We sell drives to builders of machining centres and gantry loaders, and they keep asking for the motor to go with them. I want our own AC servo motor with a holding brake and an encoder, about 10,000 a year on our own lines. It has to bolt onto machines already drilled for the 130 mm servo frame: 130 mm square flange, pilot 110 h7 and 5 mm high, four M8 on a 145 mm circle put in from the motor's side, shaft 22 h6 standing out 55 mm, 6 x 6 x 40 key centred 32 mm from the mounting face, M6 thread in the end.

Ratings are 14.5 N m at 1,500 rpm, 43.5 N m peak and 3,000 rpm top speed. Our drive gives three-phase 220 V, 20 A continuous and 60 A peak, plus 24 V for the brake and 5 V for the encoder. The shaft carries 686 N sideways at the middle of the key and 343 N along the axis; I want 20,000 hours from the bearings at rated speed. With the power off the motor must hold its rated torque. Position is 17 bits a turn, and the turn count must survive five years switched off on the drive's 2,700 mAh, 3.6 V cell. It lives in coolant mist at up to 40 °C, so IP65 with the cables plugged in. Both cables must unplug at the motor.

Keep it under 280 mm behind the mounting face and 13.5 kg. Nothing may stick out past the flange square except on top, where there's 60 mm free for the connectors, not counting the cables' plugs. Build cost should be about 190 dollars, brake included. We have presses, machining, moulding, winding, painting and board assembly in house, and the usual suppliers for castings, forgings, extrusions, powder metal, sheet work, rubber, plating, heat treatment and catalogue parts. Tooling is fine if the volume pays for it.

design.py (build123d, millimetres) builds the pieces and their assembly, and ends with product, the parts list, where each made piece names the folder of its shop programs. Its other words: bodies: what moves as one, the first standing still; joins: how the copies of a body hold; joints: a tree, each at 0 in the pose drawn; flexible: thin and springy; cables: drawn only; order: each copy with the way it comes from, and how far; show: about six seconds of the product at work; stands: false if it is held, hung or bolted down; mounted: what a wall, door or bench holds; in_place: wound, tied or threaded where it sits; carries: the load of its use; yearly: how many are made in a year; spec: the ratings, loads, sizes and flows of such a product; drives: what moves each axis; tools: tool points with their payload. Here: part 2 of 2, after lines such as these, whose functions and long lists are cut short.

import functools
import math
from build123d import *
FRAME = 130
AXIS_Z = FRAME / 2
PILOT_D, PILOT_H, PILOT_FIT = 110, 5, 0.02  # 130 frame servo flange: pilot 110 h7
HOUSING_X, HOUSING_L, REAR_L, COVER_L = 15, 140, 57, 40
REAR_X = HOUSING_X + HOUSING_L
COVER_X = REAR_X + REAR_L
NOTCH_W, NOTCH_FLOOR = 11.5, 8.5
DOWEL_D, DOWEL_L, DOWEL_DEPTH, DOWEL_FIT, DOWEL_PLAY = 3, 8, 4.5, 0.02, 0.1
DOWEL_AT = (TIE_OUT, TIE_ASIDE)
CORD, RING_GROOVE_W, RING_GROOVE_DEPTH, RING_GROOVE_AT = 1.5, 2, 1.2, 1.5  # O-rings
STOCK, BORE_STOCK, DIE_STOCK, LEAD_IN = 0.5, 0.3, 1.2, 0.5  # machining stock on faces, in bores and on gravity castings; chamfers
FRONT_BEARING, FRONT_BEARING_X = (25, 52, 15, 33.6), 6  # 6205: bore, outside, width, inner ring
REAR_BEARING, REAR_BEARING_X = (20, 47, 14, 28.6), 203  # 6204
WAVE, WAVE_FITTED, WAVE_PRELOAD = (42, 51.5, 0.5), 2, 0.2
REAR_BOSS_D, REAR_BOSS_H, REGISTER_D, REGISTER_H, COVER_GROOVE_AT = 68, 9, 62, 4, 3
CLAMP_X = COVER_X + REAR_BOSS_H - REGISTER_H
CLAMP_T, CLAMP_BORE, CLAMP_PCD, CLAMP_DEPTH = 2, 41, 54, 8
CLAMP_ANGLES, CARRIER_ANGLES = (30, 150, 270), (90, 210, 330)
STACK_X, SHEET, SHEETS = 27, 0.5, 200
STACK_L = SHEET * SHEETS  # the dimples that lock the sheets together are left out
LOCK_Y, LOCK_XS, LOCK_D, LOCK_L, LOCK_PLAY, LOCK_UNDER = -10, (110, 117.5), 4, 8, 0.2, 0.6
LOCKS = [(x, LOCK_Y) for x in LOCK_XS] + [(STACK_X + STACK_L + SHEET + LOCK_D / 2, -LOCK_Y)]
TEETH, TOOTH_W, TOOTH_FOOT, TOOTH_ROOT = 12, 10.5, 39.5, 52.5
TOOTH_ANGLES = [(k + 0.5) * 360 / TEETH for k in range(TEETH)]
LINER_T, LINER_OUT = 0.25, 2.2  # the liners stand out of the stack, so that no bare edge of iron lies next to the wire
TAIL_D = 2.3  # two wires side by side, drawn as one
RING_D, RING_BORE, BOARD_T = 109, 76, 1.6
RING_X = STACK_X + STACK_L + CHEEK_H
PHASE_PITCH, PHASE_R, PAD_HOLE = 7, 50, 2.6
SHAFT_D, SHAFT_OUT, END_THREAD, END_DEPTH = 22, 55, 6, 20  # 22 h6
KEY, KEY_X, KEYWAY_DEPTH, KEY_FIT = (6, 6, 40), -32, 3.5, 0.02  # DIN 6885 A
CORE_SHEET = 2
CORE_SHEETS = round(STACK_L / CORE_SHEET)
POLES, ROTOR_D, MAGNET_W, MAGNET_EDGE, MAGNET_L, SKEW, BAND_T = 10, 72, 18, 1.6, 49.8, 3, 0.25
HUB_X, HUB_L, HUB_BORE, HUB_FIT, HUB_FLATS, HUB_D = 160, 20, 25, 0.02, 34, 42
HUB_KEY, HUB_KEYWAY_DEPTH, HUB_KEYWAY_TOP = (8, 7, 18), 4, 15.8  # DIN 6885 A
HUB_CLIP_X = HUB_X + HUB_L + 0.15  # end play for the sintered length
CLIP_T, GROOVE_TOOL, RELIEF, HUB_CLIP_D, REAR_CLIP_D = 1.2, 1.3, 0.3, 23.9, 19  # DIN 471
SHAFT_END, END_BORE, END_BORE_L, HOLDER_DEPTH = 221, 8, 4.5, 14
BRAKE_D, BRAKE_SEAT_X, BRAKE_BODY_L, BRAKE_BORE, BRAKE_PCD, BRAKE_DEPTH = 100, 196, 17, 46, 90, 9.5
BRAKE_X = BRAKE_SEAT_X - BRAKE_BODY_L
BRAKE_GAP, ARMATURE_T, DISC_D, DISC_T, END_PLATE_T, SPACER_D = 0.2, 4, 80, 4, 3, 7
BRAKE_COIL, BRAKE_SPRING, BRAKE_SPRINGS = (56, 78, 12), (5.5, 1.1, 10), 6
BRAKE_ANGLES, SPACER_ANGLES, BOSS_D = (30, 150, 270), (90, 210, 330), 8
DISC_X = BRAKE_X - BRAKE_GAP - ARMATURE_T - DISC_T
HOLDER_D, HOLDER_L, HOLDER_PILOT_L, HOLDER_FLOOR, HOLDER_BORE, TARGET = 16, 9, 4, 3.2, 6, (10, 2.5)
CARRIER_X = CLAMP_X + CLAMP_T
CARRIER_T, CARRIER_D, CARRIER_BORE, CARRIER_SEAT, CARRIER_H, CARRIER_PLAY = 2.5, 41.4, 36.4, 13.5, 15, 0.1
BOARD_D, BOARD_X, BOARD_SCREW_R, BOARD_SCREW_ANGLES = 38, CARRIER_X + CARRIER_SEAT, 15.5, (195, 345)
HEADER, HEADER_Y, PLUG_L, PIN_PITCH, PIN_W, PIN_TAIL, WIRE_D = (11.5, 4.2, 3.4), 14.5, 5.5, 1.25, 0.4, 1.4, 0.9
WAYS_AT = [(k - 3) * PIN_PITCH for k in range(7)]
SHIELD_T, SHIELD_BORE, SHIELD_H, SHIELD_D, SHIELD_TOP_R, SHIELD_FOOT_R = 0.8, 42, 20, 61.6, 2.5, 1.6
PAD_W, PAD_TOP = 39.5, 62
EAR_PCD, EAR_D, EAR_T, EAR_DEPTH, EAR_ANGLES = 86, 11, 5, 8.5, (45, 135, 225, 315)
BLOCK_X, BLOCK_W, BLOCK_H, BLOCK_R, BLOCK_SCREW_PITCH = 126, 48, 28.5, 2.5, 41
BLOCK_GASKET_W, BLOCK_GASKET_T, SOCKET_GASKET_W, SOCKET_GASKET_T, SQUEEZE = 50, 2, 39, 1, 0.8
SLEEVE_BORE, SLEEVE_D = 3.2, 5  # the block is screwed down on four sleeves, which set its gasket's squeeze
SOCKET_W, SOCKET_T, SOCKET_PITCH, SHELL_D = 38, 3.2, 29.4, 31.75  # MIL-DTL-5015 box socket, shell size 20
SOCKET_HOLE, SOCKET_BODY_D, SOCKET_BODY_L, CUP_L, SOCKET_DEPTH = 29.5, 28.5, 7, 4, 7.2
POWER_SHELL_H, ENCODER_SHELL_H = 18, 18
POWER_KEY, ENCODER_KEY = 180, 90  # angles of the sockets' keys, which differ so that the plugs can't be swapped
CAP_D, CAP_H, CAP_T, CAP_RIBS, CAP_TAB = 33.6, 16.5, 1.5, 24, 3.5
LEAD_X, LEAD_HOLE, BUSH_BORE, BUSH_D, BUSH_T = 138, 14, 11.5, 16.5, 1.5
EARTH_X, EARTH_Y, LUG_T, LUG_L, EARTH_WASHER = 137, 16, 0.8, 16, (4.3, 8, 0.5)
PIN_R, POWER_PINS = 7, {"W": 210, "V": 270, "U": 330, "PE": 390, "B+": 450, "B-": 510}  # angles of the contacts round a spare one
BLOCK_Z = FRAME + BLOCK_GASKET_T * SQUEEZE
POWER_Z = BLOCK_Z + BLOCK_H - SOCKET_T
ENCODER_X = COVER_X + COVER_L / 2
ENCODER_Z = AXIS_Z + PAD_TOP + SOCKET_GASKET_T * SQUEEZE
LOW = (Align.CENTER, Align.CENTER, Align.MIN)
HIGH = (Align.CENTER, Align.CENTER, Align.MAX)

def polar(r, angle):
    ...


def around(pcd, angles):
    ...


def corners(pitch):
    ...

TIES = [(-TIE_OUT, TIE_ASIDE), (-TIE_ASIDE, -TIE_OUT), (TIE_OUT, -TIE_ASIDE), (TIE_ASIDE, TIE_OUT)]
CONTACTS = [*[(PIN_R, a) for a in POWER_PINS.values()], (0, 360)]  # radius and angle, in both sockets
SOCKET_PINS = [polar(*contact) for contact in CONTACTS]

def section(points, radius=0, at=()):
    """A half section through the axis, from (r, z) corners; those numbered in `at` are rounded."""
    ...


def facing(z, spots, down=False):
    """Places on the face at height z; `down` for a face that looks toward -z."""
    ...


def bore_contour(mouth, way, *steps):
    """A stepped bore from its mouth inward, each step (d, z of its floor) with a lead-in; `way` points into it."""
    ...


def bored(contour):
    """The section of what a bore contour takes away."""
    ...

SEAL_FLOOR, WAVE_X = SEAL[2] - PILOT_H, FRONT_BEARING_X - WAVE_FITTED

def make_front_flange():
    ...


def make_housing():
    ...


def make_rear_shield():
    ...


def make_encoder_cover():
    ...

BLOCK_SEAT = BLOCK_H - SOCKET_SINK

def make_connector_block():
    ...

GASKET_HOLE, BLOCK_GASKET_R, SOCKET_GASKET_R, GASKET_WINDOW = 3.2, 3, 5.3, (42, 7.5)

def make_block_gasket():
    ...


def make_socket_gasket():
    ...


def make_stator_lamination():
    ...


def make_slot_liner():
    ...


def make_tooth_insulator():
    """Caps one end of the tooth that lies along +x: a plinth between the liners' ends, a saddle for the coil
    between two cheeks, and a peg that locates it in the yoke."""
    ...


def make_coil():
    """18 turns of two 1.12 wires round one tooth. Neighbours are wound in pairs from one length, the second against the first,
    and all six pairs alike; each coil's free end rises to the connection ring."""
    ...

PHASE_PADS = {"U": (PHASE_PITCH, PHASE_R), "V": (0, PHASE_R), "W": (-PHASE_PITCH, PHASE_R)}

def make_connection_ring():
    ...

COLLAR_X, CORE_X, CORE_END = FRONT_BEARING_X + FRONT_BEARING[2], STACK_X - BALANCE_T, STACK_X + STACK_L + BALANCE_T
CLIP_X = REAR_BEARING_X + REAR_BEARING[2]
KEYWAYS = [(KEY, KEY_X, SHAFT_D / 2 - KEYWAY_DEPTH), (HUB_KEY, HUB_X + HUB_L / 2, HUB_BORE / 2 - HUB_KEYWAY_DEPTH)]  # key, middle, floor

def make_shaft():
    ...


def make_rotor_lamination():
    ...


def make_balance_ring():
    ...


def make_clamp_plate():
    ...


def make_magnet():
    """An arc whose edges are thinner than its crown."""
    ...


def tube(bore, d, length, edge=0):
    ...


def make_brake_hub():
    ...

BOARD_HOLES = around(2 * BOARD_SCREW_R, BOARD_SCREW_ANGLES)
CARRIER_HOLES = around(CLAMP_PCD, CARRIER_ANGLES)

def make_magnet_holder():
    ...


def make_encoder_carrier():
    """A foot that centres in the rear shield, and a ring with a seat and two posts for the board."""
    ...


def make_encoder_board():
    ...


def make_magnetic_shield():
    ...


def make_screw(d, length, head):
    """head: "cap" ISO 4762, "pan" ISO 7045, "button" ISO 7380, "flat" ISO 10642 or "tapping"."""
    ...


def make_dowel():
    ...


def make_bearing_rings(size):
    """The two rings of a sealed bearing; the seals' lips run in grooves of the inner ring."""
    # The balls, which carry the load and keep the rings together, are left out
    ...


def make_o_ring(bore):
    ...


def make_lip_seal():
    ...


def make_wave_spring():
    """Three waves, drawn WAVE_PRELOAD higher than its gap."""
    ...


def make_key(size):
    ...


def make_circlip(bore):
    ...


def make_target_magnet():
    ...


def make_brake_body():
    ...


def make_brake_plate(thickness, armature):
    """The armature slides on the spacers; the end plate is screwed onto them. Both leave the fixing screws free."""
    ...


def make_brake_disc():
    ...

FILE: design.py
def make_socket(shell_h, pin_d, key):
    """A box socket with its insert, contacts and solder cups; z = 0 is the underside of its flange."""
    top, mouth = SOCKET_T + shell_h, min(shell_h + 4, 15)
    with BuildPart() as socket:
        with BuildSketch():
            RectangleRounded(SOCKET_W, SOCKET_W, (SOCKET_W - SOCKET_PITCH) / 2)
        extrude(amount=SOCKET_T)
        Cylinder(SHELL_D / 2, top, align=LOW)
        chamfer(socket.faces().sort_by(Axis.Z)[-1].edges(), LEAD_IN)
        Cylinder(SOCKET_BODY_D / 2, SOCKET_BODY_L, align=HIGH)
        with facing(top, [(0, 0)]):
            Hole(SOCKET_BODY_D / 2 - 1, mouth)
        with facing(top - mouth, [polar(SOCKET_BODY_D / 2 - 1.5, key)]):
            Box(2, 2, mouth - 1, align=LOW)  # the key
        with facing(-SOCKET_BODY_L - CUP_L, SOCKET_PINS):
            Cylinder(pin_d / 2, CUP_L + SOCKET_BODY_L + top - 2.5, align=LOW)
        with facing(SOCKET_T, corners(SOCKET_PITCH)):
            Hole(GASKET_HOLE / 2, SOCKET_T)
    return socket.part


def make_dust_cap():
    with BuildPart() as cap:
        with BuildSketch():
            Circle(CAP_D / 2)
            with PolarLocations(CAP_D / 2 - 0.3, CAP_RIBS):
                Circle(0.8)
        extrude(amount=CAP_H - CAP_T)
        with BuildSketch(Plane.XY.offset(CAP_H - CAP_T)):
            Circle(CAP_D / 2 + 0.6)
            with Locations((CAP_D / 2 + CAP_TAB - 6, 0)):
                Circle(6)  # pull tab
        extrude(amount=CAP_T)
        fillet(cap.faces().sort_by(Axis.Z)[-1].edges(), 0.5)
        revolve(bored(bore_contour(0, 1, (SHELL_D - 0.04, CAP_H - CAP_T))), Axis.Z, mode=Mode.SUBTRACT)
    return cap.part


def make_lead_bush():
    """A flange on top, and a barb that springs out under the housing's wall."""
    r, wall = LEAD_HOLE / 2 + 0.1, 5.5
    with BuildPart() as bush:
        revolve(section([(BUSH_BORE / 2, -wall - 1), (r - 0.4, -wall - 1), (r + 0.5, -wall), (r, -wall), (r, 0), (BUSH_D / 2, 0),
                         (BUSH_D / 2, BUSH_T), (BUSH_BORE / 2, BUSH_T)], 0.6, (0, 7)), Axis.Z)
    return bush.part


def make_earth_lug():
    with BuildPart() as lug:
        with BuildSketch():
            Circle(4)
            Rectangle(LUG_L - 2, 4, align=(Align.MIN, Align.CENTER))
            Circle(2.15, mode=Mode.SUBTRACT)
        extrude(amount=LUG_T)
        with BuildSketch(Plane((LUG_L - 7, 0, 2.3), (0, 1, 0), (1, 0, 0))):
            Circle(2.2)
        extrude(amount=7)
    return lug.part


def make_header():
    """A keyed 7-way header whose mouth looks toward +y."""
    width, depth, height = HEADER
    with BuildPart() as header:
        Box(width, depth, height, align=LOW)
        with Locations((0, 0.5, 0.5)):
            Box(width - 1.4, depth - 1, height - 1, align=LOW, mode=Mode.SUBTRACT)
            Box(3, depth - 1, height, align=LOW, mode=Mode.SUBTRACT)
        with facing(height / 2, [(x, 0) for x in WAYS_AT]):
            Box(PIN_W, depth, PIN_W, mode=Mode.SUBTRACT)
    return header.part


def make_header_pin():
    """Comes out of the header's back and bends down to its pad."""
    back, top = -HEADER[1] / 2, (HEADER[2] + PIN_W) / 2
    with BuildPart() as pin:
        with BuildSketch(Plane.YZ):
            Polygon((back - PIN_TAIL, 0), (back, 0), (back, top - PIN_W), (1, top - PIN_W), (1, top), (back - PIN_W, top), (back - PIN_W, PIN_W), (back - PIN_TAIL, PIN_W), align=None)
        extrude(amount=PIN_W / 2, both=True)
    return pin.part


def make_plug():
    width, depth, height = HEADER
    with BuildPart() as plug:
        with Locations((0, 1 - depth / 2 + PLUG_L / 2, 0.5)):
            Box(width - 1.38, PLUG_L, height - 1, align=LOW)
            Box(2.8, PLUG_L, height - 0.5, align=LOW)
        with facing(height / 2, [(x, 0) for x in WAYS_AT]):
            Box(WIRE_D, 2 * PLUG_L, WIRE_D + 0.3, mode=Mode.SUBTRACT)
    return plug.part


# ================================================================ assembly
def at(x, turn=0):
    """A place on the motor's axis: the piece's z points to the rear, and it is turned about it."""
    return Location(Plane((x, 0, AXIS_Z), (0, 1, 0), (1, 0, 0))) * Rot(0, 0, turn)


OVER = Rot(180, 0, 0)
LYING = Rot(-90, 0, 0) * Rot(0, 0, 90)  # a key along the axis, on top of the shaft
POLE_PLACES = [(STACK_X + (STACK_L / 2 - MAGNET_L) / 2 + row * STACK_L / 2, k * 360 / POLES + row * SKEW) for row in (0, 1) for k in range(POLES)]
FRONT_RING_X = HOUSING_X + RING_GROOVE_AT + RING_GROOVE_W / 2
REAR_RING_X = REAR_X - RING_GROOVE_AT - RING_GROOVE_W / 2
SHIELD_X = CARRIER_X + CARRIER_T
SPACER_L = BRAKE_X - DISC_X

if __name__ == "__main__":
    stator_lamination, rotor_lamination = make_stator_lamination(), make_rotor_lamination()
    liner, insulator, coil, magnet, balance_ring = make_slot_liner(), make_tooth_insulator(), make_coil(), make_magnet(), make_balance_ring()
    front_inner, front_outer = make_bearing_rings(FRONT_BEARING)
    rear_inner, rear_outer = make_bearing_rings(REAR_BEARING)
    dowel, body_ring, socket_gasket, header_pin = make_dowel(), make_o_ring(120), make_socket_gasket(), make_header_pin()
    spring = tube(BRAKE_SPRING[0] - 2 * BRAKE_SPRING[1], BRAKE_SPRING[0], BRAKE_SPRING[2])
    spacer = tube(4.2, SPACER_D, SPACER_L)
    front_screw, tie_screw = make_screw(5, 16, "cap"), make_screw(5, 70, "cap")
    brake_screw, cover_screw, plate_screw = make_screw(4, 25, "cap"), make_screw(4, 12, "cap"), make_screw(4, 20, "flat")
    clamp_screw, carrier_screw, board_screw = make_screw(3, 8, "button"), make_screw(3, 12, "cap"), make_screw(2.2, 6.5, "tapping")
    block_screw, socket_screw, lock_screw = make_screw(3, 35, "pan"), make_screw(3, 10, "pan"), make_screw(LOCK_D, LOCK_L, "cap")
    sleeve = tube(SLEEVE_BORE, SLEEVE_D, BLOCK_Z - FRAME)
    assembly = Compound(children=[
        at(0) * make_front_flange(),  # Front flange-1
        at(HOUSING_X) * make_housing(),  # Housing-1
        at(REAR_X) * make_rear_shield(),  # Rear shield-1
        at(COVER_X) * make_encoder_cover(),  # Encoder cover-1
        *[at(NOTCH_FLOOR) * Pos(*p) * OVER * front_screw for p in TIES],  # Flange screw
        *[at(COVER_X) * Pos(*p) * tie_screw for p in TIES],  # Tie screw
        *[at(COVER_X + EAR_T) * Pos(*p) * cover_screw for p in around(EAR_PCD, EAR_ANGLES)],  # Cover screw
        *[at(x - DOWEL_L / 2) * Pos(*DOWEL_AT) * dowel for x in (HOUSING_X, REAR_X)],  # Dowel
        *[at(x) * body_ring for x in (FRONT_RING_X, REAR_RING_X)],  # Housing O-ring
        at(COVER_X + COVER_GROOVE_AT + RING_GROOVE_W / 2) * make_o_ring(65),  # Cover O-ring-1
        at(-PILOT_H) * make_lip_seal(),  # Shaft seal-1
        at(WAVE_X - WAVE_PRELOAD / 2) * make_wave_spring(),  # Wave spring-1
        at(FRONT_BEARING_X) * front_outer,  # Front bearing outer ring-1
        at(FRONT_BEARING_X) * front_inner,  # Front bearing inner ring-1
        at(REAR_BEARING_X) * rear_outer,  # Rear bearing outer ring-1
        at(REAR_BEARING_X) * rear_inner,  # Rear bearing inner ring-1
        at(CLAMP_X) * make_clamp_plate(),  # Clamp plate-1
        *[at(CARRIER_X) * Pos(*p) * clamp_screw for p in around(CLAMP_PCD, CLAMP_ANGLES)],  # Clamp screw
        *[at(STACK_X + k * SHEET) * stator_lamination for k in range(SHEETS)],  # Stator lamination
        *[at(STACK_X - LINER_OUT, k * 360 / TEETH) * liner for k in range(TEETH)],  # Slot liner
        *[at(STACK_X, a) * OVER * insulator for a in TOOTH_ANGLES],  # Tooth insulator
        *[at(STACK_X + STACK_L, a) * insulator for a in TOOTH_ANGLES],  # Tooth insulator
        *[at(STACK_X, a) * coil for a in TOOTH_ANGLES],  # Coil
        at(RING_X) * make_connection_ring(),  # Connection ring-1
        at(0) * make_shaft(),  # Shaft-1
        at(KEY_X) * Pos(0, KEYWAYS[0][2]) * LYING * make_key(KEY),  # Shaft key-1
        *[at(STACK_X + k * CORE_SHEET, SKEW * (k >= CORE_SHEETS / 2)) * rotor_lamination for k in range(CORE_SHEETS)],  # Rotor lamination
        *[at(x) * balance_ring for x in (CORE_X, STACK_X + STACK_L)],  # Balance ring
        *[at(x, a) * magnet for x, a in POLE_PLACES],  # Magnet
        at(STACK_X) * tube(ROTOR_D, ROTOR_D + 2 * BAND_T, STACK_L),  # Magnet band-1
        at(KEYWAYS[1][1]) * Pos(0, KEYWAYS[1][2]) * LYING * make_key(HUB_KEY),  # Hub key-1
        at(HUB_X) * make_brake_hub(),  # Brake hub-1
        at(HUB_CLIP_X) * make_circlip(HUB_CLIP_D),  # Hub circlip-1
        at(CLIP_X) * make_circlip(REAR_CLIP_D),  # Bearing circlip-1
        at(BRAKE_X) * make_brake_body(),  # Brake body-1
        at(BRAKE_X + 1) * tube(BRAKE_COIL[0], BRAKE_COIL[1], BRAKE_COIL[2] - 1),  # Brake coil-1
        *[at(BRAKE_X - BRAKE_GAP, k * 360 / BRAKE_SPRINGS) * Pos(BRAKE_PCD / 2, 0) * spring for k in range(BRAKE_SPRINGS)],  # Brake spring
        at(DISC_X + DISC_T) * make_brake_plate(ARMATURE_T, True),  # Brake armature-1
        at(DISC_X) * make_brake_disc(),  # Brake disc-1
        at(DISC_X - END_PLATE_T) * make_brake_plate(END_PLATE_T, False),  # Brake end plate-1
        *[at(DISC_X) * Pos(*p) * spacer for p in around(BRAKE_PCD, SPACER_ANGLES)],  # Brake spacer
        *[at(DISC_X - END_PLATE_T) * Pos(*p) * OVER * plate_screw for p in around(BRAKE_PCD, SPACER_ANGLES)],  # Brake stud
        *[at(BRAKE_X) * Pos(*p) * OVER * brake_screw for p in around(BRAKE_PCD, BRAKE_ANGLES)],  # Brake screw
        at(SHAFT_END) * make_magnet_holder(),  # Magnet holder-1
        at(SHAFT_END + HOLDER_FLOOR) * make_screw(3, 16, "cap"),  # Holder screw-1
        at(SHAFT_END + HOLDER_L - TARGET[1]) * make_target_magnet(),  # Encoder magnet-1
        at(CARRIER_X) * make_encoder_carrier(),  # Encoder carrier-1
        at(BOARD_X) * make_encoder_board(),  # Encoder board-1
        *[at(BOARD_X + BOARD_T) * Pos(*p) * board_screw for p in BOARD_HOLES],  # Board screw
        at(BOARD_X + BOARD_T) * Pos(0, HEADER_Y) * make_header(),  # Encoder header-1
        *[at(BOARD_X + BOARD_T) * Pos(x, HEADER_Y) * header_pin for x in WAYS_AT],  # Header contact
        at(BOARD_X + BOARD_T) * Pos(0, HEADER_Y) * make_plug(),  # Encoder plug-1
        at(SHIELD_X) * make_magnetic_shield(),  # Magnetic shield-1
        *[at(SHIELD_X + SHIELD_T) * Pos(*p) * carrier_screw for p in CARRIER_HOLES],  # Carrier screw
        Pos(ENCODER_X, 0, (AXIS_Z + PAD_TOP + ENCODER_Z - SOCKET_GASKET_T) / 2) * socket_gasket,  # Socket gasket-1
        Pos(ENCODER_X, 0, ENCODER_Z) * make_socket(ENCODER_SHELL_H, 1.6, ENCODER_KEY),  # Encoder socket-1
        *[Pos(ENCODER_X + x, y, ENCODER_Z + SOCKET_T) * socket_screw for x, y in corners(SOCKET_PITCH)],  # Encoder socket screw
        Pos(LEAD_X, 0, FRAME) * make_lead_bush(),  # Lead bush-1
        Pos(EARTH_X, EARTH_Y, FRAME) * Rot(0, 0, 180) * make_earth_lug(),  # Earth lug-1
        Pos(EARTH_X, EARTH_Y, FRAME + LUG_T) * tube(*EARTH_WASHER),  # Earth washer-1
        Pos(EARTH_X, EARTH_Y, FRAME + LUG_T + EARTH_WASHER[2]) * make_screw(4, 8, "pan"),  # Earth screw-1
        *[Pos(x, y, FRAME) * lock_screw for x, y in LOCKS],  # Stator lock screw
        *[Pos(BLOCK_X + x, y, FRAME) * sleeve for x, y in corners(BLOCK_SCREW_PITCH)],  # Block sleeve
        Pos(BLOCK_X, 0, (FRAME + BLOCK_Z - BLOCK_GASKET_T) / 2) * make_block_gasket(),  # Block gasket-1
        Pos(BLOCK_X, 0, BLOCK_Z) * make_connector_block(),  # Connector block-1
        *[Pos(BLOCK_X + x, y, BLOCK_Z + BLOCK_H) * block_screw for x, y in corners(BLOCK_SCREW_PITCH)],  # Block screw
        Pos(BLOCK_X, 0, (BLOCK_Z + BLOCK_SEAT + POWER_Z - SOCKET_GASKET_T) / 2) * socket_gasket,  # Socket gasket-2
        Pos(BLOCK_X, 0, POWER_Z) * make_socket(POWER_SHELL_H, 2.4, POWER_KEY),  # Power socket-1
        *[Pos(BLOCK_X + x, y, POWER_Z + SOCKET_T) * socket_screw for x, y in corners(SOCKET_PITCH)],  # Power socket screw
        Pos(BLOCK_X, 0, POWER_Z + SOCKET_T + POWER_SHELL_H + CAP_T - CAP_H) * make_dust_cap(),  # Dust cap-1
    ])


def copies(name, last, first=1):
    return [f"{name}-{k}" for k in range(first, last + 1)]


def put(names, way, travel):
    return {"put": [names] if isinstance(names, str) else names, "from": way, "travel": travel}


def group(name, *steps):
    return {"group": name, "steps": list(steps)}


def lead(d, colour, *points):
    """A wire inside the frame, through (x, y, height over the axis, direction)."""
    return {"d": d, "finish": colour, "through": [["frame", [x, y, AXIS_Z + h], way] for x, y, h, way in points]}


def slack(x, r, height, first, cup_height, contact):
    """Points of a wire that is laid round an upright socket at x, from the angle `first`, and then rises to a contact's solder cup."""
    last = contact[1] - 100
    steps = math.ceil((last - first) / 90)
    angles = [first + (last - first) * k / steps for k in range(steps + 1)]
    turn = [(x + polar(r, a)[0], polar(r, a)[1], height, [*polar(1, a + 90), 0]) for a in angles]
    return [*turn, (x + polar(*contact)[0], polar(*contact)[1], cup_height, [*polar(1, contact[1] + 110), 0.5])]


FRONT, BACK, UP = [-1, 0, 0], [1, 0, 0], [0, 0, 1]
BLACK, BRIGHT = "#161616 paint", "zinc steel"
BRAKE = "spring-applied holding brake 16 N m, 24 V DC 20 W, 100 x 30"
PICOBLADE = "PicoBlade header 53261-0771, 7 ways, 1 A"
BRAKE_PARTS = ["Brake body-1", "Brake coil-1", "Brake armature-1", "Brake disc-1", "Brake end plate-1", *copies("Brake spring", BRAKE_SPRINGS), *copies("Brake spacer", 3), *copies("Brake stud", 3)]
FRONT_RINGS, REAR_RINGS = (["%s bearing %s ring-1" % (end, ring) for ring in ("inner", "outer")] for end in ("Front", "Rear"))
STATOR_STACK, ROTOR_STACK = copies("Stator lamination", SHEETS), copies("Rotor lamination", CORE_SHEETS)
CUP_H, ENCODER_CUP_H = (z - SOCKET_BODY_L - CUP_L - AXIS_Z for z in (POWER_Z, ENCODER_Z))
PLUG_X = BOARD_X + BOARD_T + HEADER[2] / 2
WIRE_COLOURS = ("red", "black", "orange", "grey", "blue", "white", "yellow")

product = {
    "name": "AC servo motor, 130 mm flange, with brake and encoder",
    "yearly": 10000,
    "pieces": {
        "Front flange": {"folder": "front_flange", "material": "aluminium A356", "finish": BLACK},
        "Housing": {"folder": "housing", "material": "aluminium 6063-T6", "finish": BLACK},
        "Rear shield": {"folder": "rear_shield", "material": "aluminium A356", "finish": BLACK},
        "Encoder cover": {"folder": "encoder_cover", "material": "aluminium A380", "finish": "#262828 paint"},
        "Connector block": {"folder": "connector_block", "material": "aluminium A380", "finish": BLACK},
        "Shaft": {"folder": "shaft", "material": "steel C45", "finish": "steel"},
        "Stator lamination": {"folder": "stator_lamination", "material": "electrical steel M400-50A", "finish": "grey steel"},
        "Rotor lamination": {"folder": "rotor_lamination", "material": "steel DC01", "finish": "grey steel"},
        "Tooth insulator": {"folder": "tooth_insulator", "material": "PA6-GF30 V0", "finish": "#e8e2cf plastic"},
        "Connection ring": {"folder": "connection_ring", "material": "FR4", "finish": "green plastic"},
        "Balance ring": {"folder": "balance_ring", "material": "aluminium 5052-H32", "finish": "aluminium"},
        "Brake hub": {"folder": "brake_hub", "material": "sintered steel", "finish": "steel"},
        "Clamp plate": {"folder": "clamp_plate", "material": "steel DC01", "finish": BRIGHT},
        "Magnet holder": {"folder": "magnet_holder", "material": "brass C360", "finish": "brass"},
        "Encoder carrier": {"folder": "encoder_carrier", "material": "PA6-GF30", "finish": "black plastic"},
        "Encoder board": {"folder": "encoder_board", "material": "FR4", "finish": "green plastic"},
        "Magnetic shield": {"folder": "magnetic_shield", "material": "steel DC01", "finish": BRIGHT},
        "Block gasket": {"folder": "block_gasket", "material": "rubber NBR", "finish": "black rubber"},
        "Socket gasket": {"folder": "socket_gasket", "material": "rubber NBR", "finish": "black rubber"},
        # Only the wire is bought: the maker winds it on the teeth, then dips and bakes the stator
        "Coil": {"bought": "enamelled copper wire 1.12 mm, class H, 2 x 4.6 m", "material": "copper", "finish": "copper", "grams": 81},
        "Slot liner": {"bought": "aramid-polyester slot paper 0.25 mm, class F", "material": "PET", "finish": "#efe6c8 plastic", "grams": 1.3, "flexible": True},
        "Magnet": {"bought": "NdFeB N38SH arc magnet 49.8 x 18 x 4.5, nickel plated", "material": "NdFeB", "finish": "nickel", "grams": 24},
        # Wound from tape; it lies flat from crown to crown and is drawn round
        "Magnet band": {"bought": "glass fibre banding tape with epoxy, 0.25 mm", "material": "glass fibre", "finish": "#cdbb7a plastic", "grams": 10},
        "Front bearing inner ring": {"bought": "BEARING 6205"},
        "Front bearing outer ring": {"bought": "BEARING 6205"},
        "Rear bearing inner ring": {"bought": "BEARING 6204"},
        "Rear bearing outer ring": {"bought": "BEARING 6204"},
        "Wave spring": {"bought": "wave washer 42 x 51.5 x 0.5, free height 3.5", "material": "spring steel", "finish": "blackened steel", "grams": 3, "flexible": True},
        "Shaft seal": {"bought": "lip seal DIN 3760 22 x 35 x 7 NBR", "material": "rubber NBR", "finish": "black rubber", "grams": 6},
        "Housing O-ring": {"bought": "ORING 120x1.5", "material": "rubber NBR"},
        "Cover O-ring": {"bought": "ORING 65x1.5", "material": "rubber NBR"},
        "Shaft key": {"bought": "parallel key DIN 6885 A 6 x 6 x 40", "material": "steel C45", "finish": "steel", "grams": 11},
        "Hub key": {"bought": "parallel key DIN 6885 A 8 x 7 x 18", "material": "steel C45", "finish": "steel", "grams": 7},
        "Hub circlip": {"bought": "circlip DIN 471 25 x 1.2", "material": "spring steel", "finish": "blackened steel", "grams": 2, "flexible": True},
        "Bearing circlip": {"bought": "circlip DIN 471 20 x 1.2", "material": "spring steel", "finish": "blackened steel", "grams": 1.3, "flexible": True},
        "Brake body": {"bought": BRAKE, "material": "mild steel S235", "finish": BRIGHT, "grams": 600},
        "Brake coil": {"bought": BRAKE, "material": "copper", "finish": "copper", "grams": 130},
        "Brake spring": {"bought": BRAKE, "material": "spring steel", "finish": "blackened steel", "grams": 1},
        "Brake armature": {"bought": BRAKE, "material": "mild steel S235", "finish": BRIGHT, "grams": 180},
        "Brake disc": {"bought": BRAKE, "material": "phenolic laminate", "finish": "#5a4632 plastic", "grams": 30},
        "Brake end plate": {"bought": BRAKE, "material": "mild steel S235", "finish": BRIGHT, "grams": 130},
        "Brake spacer": {"bought": BRAKE, "material": "stainless steel 304", "finish": "steel", "grams": 1.6},
        "Brake stud": {"bought": BRAKE, "material": "bolt steel 23MnB4", "finish": "blackened steel", "grams": 2},
        "Encoder magnet": {"bought": "MAGNET 10x2.5"},  # grade N35SH, magnetised across its diameter
        "Encoder header": {"bought": PICOBLADE, "material": "PA6", "finish": "#efe9d8 plastic", "grams": 0.2},
        "Header contact": {"bought": PICOBLADE, "material": "phosphor bronze", "finish": "tin", "grams": 0.01},
        "Encoder plug": {"bought": "PicoBlade plug 51021-0700, 7 ways, 1 A", "material": "PA6", "finish": "white plastic", "grams": 0.2},
        "Encoder socket": {"bought": "circular box socket, size 20, 7 contacts 5 A, key turned 90 degrees, IP67", "material": "aluminium", "finish": "#242626 paint", "grams": 42},
        "Power socket": {"bought": "circular box socket, size 20, 7 contacts of size 12, 23 A 500 V, IP67", "material": "aluminium", "finish": "#242626 paint", "grams": 45},
        "Dust cap": {"bought": "push-on dust cap for size 20 sockets", "material": "LDPE", "finish": "black plastic", "grams": 3},
        "Lead bush": {"bought": "rubber grommet for a 14 mm hole", "material": "rubber NBR", "finish": "black rubber", "grams": 0.6},
        "Earth lug": {"bought": "ring terminal M4, 2.5 mm2", "material": "copper", "finish": "tin", "grams": 1},
        "Earth washer": {"bought": "serrated lock washer DIN 6798 A 4.3", "material": "spring steel", "finish": BRIGHT, "grams": 0.15},
        "Block sleeve": {"bought": "spacer sleeve 3.2 x 5 x 1.6", "material": "stainless steel 304", "finish": "steel", "grams": 0.15},
        "Dowel": {"bought": "ISO2338 3x8"},
        # All screws but the earth's and the board's are set with medium threadlocker, which is listed only for the one that turns
        "Stator lock screw": {"bought": "ISO4762 M4x8"},
        "Flange screw": {"bought": "ISO4762 M5x16", "finish": BRIGHT},
        "Tie screw": {"bought": "ISO4762 M5x70", "finish": BRIGHT},
        "Cover screw": {"bought": "ISO4762 M4x12", "finish": BRIGHT},
        "Brake screw": {"bought": "ISO4762 M4x25"},
        "Clamp screw": {"bought": "ISO7380 M3x8"},
        "Carrier screw": {"bought": "ISO4762 M3x12"},
        "Holder screw": {"bought": "ISO4762 M3x16", "finish": "stainless steel"},  # A4, which leaves the encoder's field alone
        "Board screw": {"bought": "TAPPING 2.2x6.5"},
        "Block screw": {"bought": "ISO7045 M3x35", "finish": BRIGHT},
        "Power socket screw": {"bought": "ISO7045 M3x10", "finish": BRIGHT},
        "Encoder socket screw": {"bought": "ISO7045 M3x10", "finish": BRIGHT},
        "Earth screw": {"bought": "ISO7045 M4x8", "finish": BRIGHT},
    },
    "bodies": {
        "frame": ["Housing-1"],
        # The brake is drawn applied. Before the shaft turns, 24 V draws the armature 0.2 off the disc, inside the bought unit
        "rotor": ["Shaft-1", "Shaft key-1", *ROTOR_STACK, *copies("Balance ring", 2), *copies("Magnet", 2 * POLES), "Magnet band-1", FRONT_RINGS[0], REAR_RINGS[0],
                  "Hub key-1", "Brake hub-1", "Hub circlip-1", "Bearing circlip-1", "Brake disc-1", "Magnet holder-1", "Holder screw-1", "Encoder magnet-1"],
    },

    "joins": [
        *[[sheet, "Housing-1", "press"] for sheet in STATOR_STACK],  # the housing is shrunk on hot
        *[[f"Coil-{k % TEETH + 1}", f"Tooth insulator-{k + 1}", "tie"] for k in range(2 * TEETH)],
        *[[name, "Connection ring-1", "solder"] for name in copies("Coil", TEETH)],
        *[[name, "Shaft-1", "press"] for name in (*ROTOR_STACK, *copies("Balance ring", 2))],  # on the knurl
        *[[f"Magnet-{k + 1}", ROTOR_STACK[CORE_SHEETS // 4 + CORE_SHEETS // 2 * (k // POLES)], "glue"] for k in range(2 * POLES)],
        *[["Magnet band-1", name, "glue"] for name in copies("Magnet", 2 * POLES)],  # wound on wet, and cured
        *[[name, "Shaft-1", "press"] for name in (FRONT_RINGS[0], REAR_RINGS[0], "Shaft key-1", "Hub key-1")],
        *[[name, "Housing-1", "press"] for name in copies("Dowel", 2)],
        ["Lead bush-1", "Housing-1", "snap"],
        ["Shaft seal-1", "Front flange-1", "press"],
        ["Holder screw-1", "Shaft-1", "glue"],  # threadlocker
        ["Encoder magnet-1", "Magnet holder-1", "glue"],
        *[[name, "Encoder board-1", "solder"] for name in copies("Header contact", len(WAYS_AT))],
        ["Encoder plug-1", "Encoder header-1", "press"],  # a friction lock, and the grip of its contacts
        ["Dust cap-1", "Power socket-1", "press"],  # the soft cap stretches over the coupling thread, and is drawn as it sits
    ],
    "joints": [{"name": "shaft", "type": "hinge", "on": "frame", "moves": "rotor", "at": [0, 0, AXIS_Z], "axis": [1, 0, 0]}],
    # 72 turns a phase give 62 V at 1000 rpm. With the magnets at 95 C that is 14.9 N m at 16 A and 43.7 N m at 50 A.
    "drives": [{"joint": "shaft", "by": [STATOR_STACK[SHEETS // 4], "Magnet-1"], "rated": 14.5, "peak": 43.5, "speed": 3000 * 6, "brake": True}],
    "tools": [{"on": "Shaft-1", "at": [KEY_X, 0, AXIS_Z], "payload_kg": 70}],
    # Supply rails, all from the drive in its own cabinet, which holds their fuses and the motor's overload cut-out:
    #   motor    3 x 220 V PWM, 16 A rated, 50 A for 3 s (8 K in leads and contacts): power socket U, V, W, 2.5 mm2 PTFE leads, connection ring, twelve coils in star
    #   earth    power socket PE, 2.5 mm2 lead, ring terminal on a bare spot of the housing
    #   brake    24 V DC, 0.83 A from the drive's brake relay, with its surge suppressor: power socket B+ and B-, 0.5 mm2 leads, brake coil
    #   encoder  5 V DC, 60 mA: encoder socket, seven 28 AWG wires (5 V, 0 V, battery pair, RS-485 pair, shield), plug, encoder board
    #   backup   3.6 V cell, 11 uA while the 5 V is off: battery pair, the board's own 3.0 V rail, two turn sensors and the sleeping processor
    # The stop button is wired to the drive, which removes the torque and drops the brake's supply.
    # Each lead has a loop of slack under its socket: the power socket lifts out to be soldered, and the cover draws back to free the plug.
    "cables": [
        *[lead(2.8, colour, (RING_X + BOARD_T + 1.4, y, r, [0.2, -y / 11, 1]), (LEAD_X + 1, y * 0.42, 62, [-0.3, 0, 1]),
               *slack(BLOCK_X, 14, 71.5 + 2.9 * k, 70, CUP_H, (PIN_R, POWER_PINS[phase])))
          for k, (colour, (phase, (y, r))) in enumerate(zip(("red plastic", "white plastic", "blue plastic"), PHASE_PADS.items()))],
        lead(2.8, "green plastic", (EARTH_X - LUG_L, EARTH_Y, FRAME / 2 + 2.3, FRONT), *slack(BLOCK_X, 18, 71, 185, CUP_H, (PIN_R, POWER_PINS["PE"]))),
        *[lead(1.4, colour, (BRAKE_SEAT_X - 8, y, BRAKE_D / 2, [-1, 0, 1]), (BRAKE_X - 2, y, 54, FRONT), (REAR_X - 4, y, 52, FRONT), (LEAD_X + 4, y, 62, [-0.25, 0, 1]),
               *slack(BLOCK_X, 8.5 + y, 70, 30, CUP_H, (PIN_R, POWER_PINS[name])))
          for colour, name, y in (("brown plastic", "B+", 1), ("black plastic", "B-", -1))],
        *[lead(WIRE_D, f"{colour} plastic", (PLUG_X, way, HEADER_Y + 1, UP), (PLUG_X, way, 34, UP), *slack(ENCODER_X, 12, 46 - k, 80, ENCODER_CUP_H, contact))
          for k, (colour, way, contact) in enumerate(zip(WIRE_COLOURS, WAYS_AT, CONTACTS))],
        # the wire that runs on from the first coil of each pair to the second
        *[lead(TAIL_D, "copper", *[(STACK_X - 1, *polar(PHASE_R, a + side), [0, *polar(1, a + 90)]) for side in (-2, 2)]) for a in range(30, 360, 60)],
    ],
    "order": [
        # The stack leaves its die locked together; here its sheets are laid one by one
        group("stator",
              {"put": STATOR_STACK[:1]},
              *[put(sheet, BACK, 5) for sheet in STATOR_STACK[1:]],
              put(copies("Slot liner", TEETH), BACK, STACK_L + 10),
              put(copies("Tooth insulator", TEETH), FRONT, 10),
              put(copies("Tooth insulator", 2 * TEETH, TEETH + 1), BACK, 10),
              {"put": copies("Coil", TEETH), "in_place": "wound"},
              put("Connection ring-1", BACK, 10)),
        group("rear end",
              {"put": ["Rear shield-1"]},
              put("Housing O-ring-2", FRONT, 10), put("Cover O-ring-1", BACK, 10),
              put(REAR_RINGS, BACK, 25), put("Clamp plate-1", BACK, 10), put(copies("Clamp screw", 3), BACK, 15),
              put(BRAKE_PARTS, FRONT, 55), put(copies("Brake screw", 3), FRONT, 60)),
        group("rotor",
              {"put": ["Shaft-1"]},
              *[put(name, BACK, SHAFT_END - CORE_X + 5) for name in ("Balance ring-1", *ROTOR_STACK)],
              *[put(f"Magnet-{k + 1}", [0, *polar(1, a)], 15) for k, (x, a) in enumerate(POLE_PLACES)],
              put("Balance ring-2", BACK, SHAFT_END - CORE_X + 5),  # pressed up to the stack, however long that comes out
              {"put": ["Magnet band-1"], "in_place": "wound"},
              put(FRONT_RINGS, FRONT, 85),
              put("Hub key-1", UP, 15), put("Brake hub-1", BACK, 65), put("Hub circlip-1", BACK, 45),
              # The shaft stands on an anvil with its output end. The press bears on the rear bearing's inner ring,
              # through the clamp plate, while the shaft is turned to find the brake disc.
              put("@rear end", BACK, 80), put("Bearing circlip-1", BACK, 15)),
        group("front end",
              {"put": ["Front flange-1"]},
              put("Housing O-ring-1", BACK, 10), put("Wave spring-1", BACK, 25)),
        group("board", {"put": ["Encoder board-1"]}, put(["Encoder header-1", *copies("Header contact", len(WAYS_AT))], BACK, 10)),
        {"put": ["Housing-1"]},
        put("@stator", BACK, HOUSING_L + 5),
        put(copies("Stator lock screw", len(LOCKS)), UP, 15), put("Lead bush-1", UP, 15), put("Dowel-1", FRONT, 10), put("Dowel-2", BACK, 10),
        put("@front end", FRONT, 20), put(copies("Flange screw", 4), FRONT, 30),
        # A fixture guides the shaft by both ends against the magnets' pull; the front bearing slides into its seat.
        put("@rotor", BACK, REAR_X + SHAFT_OUT + 10), put(copies("Tie screw", 4), BACK, 80),
        put("Shaft seal-1", FRONT, 65),  # over a thin fitting sleeve, which keeps its lip off the keyway
        put("Earth lug-1", UP, 10), put("Earth washer-1", UP, 10), put("Earth screw-1", UP, 15),
        put("Block gasket-1", UP, 10), put(copies("Block sleeve", 4), UP, 10), put("Connector block-1", UP, 15), put(copies("Block screw", 4), UP, 40),
        put("Socket gasket-2", UP, 10), put("Power socket-1", UP, 25), put(copies("Power socket screw", 4), UP, 30),
        put("Magnet holder-1", BACK, 15), put("Holder screw-1", BACK, 25), put("Encoder magnet-1", BACK, 10),
        put("Encoder carrier-1", BACK, 20), put("@board", BACK, 10), put(copies("Board screw", 2), BACK, 15),
        put("Magnetic shield-1", BACK, 25), put(copies("Carrier screw", 3), BACK, 35), put("Encoder plug-1", UP, 55),
        put("Encoder cover-1", BACK, 40), put(copies("Cover screw", 4), BACK, 50),
        put("Socket gasket-1", UP, 10), put("Encoder socket-1", UP, 20), put(copies("Encoder socket screw", 4), UP, 20),
        put("Shaft key-1", UP, 15), put("Dust cap-1", UP, 20),
    ],
    "show": [{"move": {"shaft": 90}, "seconds": 0.8}, {"move": {"shaft": 180}, "seconds": 0.8}, {"move": {"shaft": -180}, "seconds": 1.4},
             {"move": {"shaft": 1080}, "seconds": 3, "steady": True}],
    "stands": False,
    "mounted": ["Front flange-1"],
    "carries": [{"on": ["Shaft-1"], "newtons": 686}],
    "spec": {
        "size": [SHAFT_OUT + COVER_X + COVER_L, FRAME, None],
        "grams": 11600,
        "volts": 220, "watts": 2300,  # from the drive, never straight from the mains; the watts are the shaft's
        "ip": 65,  # with both plugs mated
        "mates": [["Front flange-1", "PCD 145"], ["Shaft-1", "M6"]],
        "loads": [{"on": "Shaft-1", "newtons": 343, "way": BACK, "at": [-SHAFT_OUT, 0, AXIS_Z]}],
    },
}
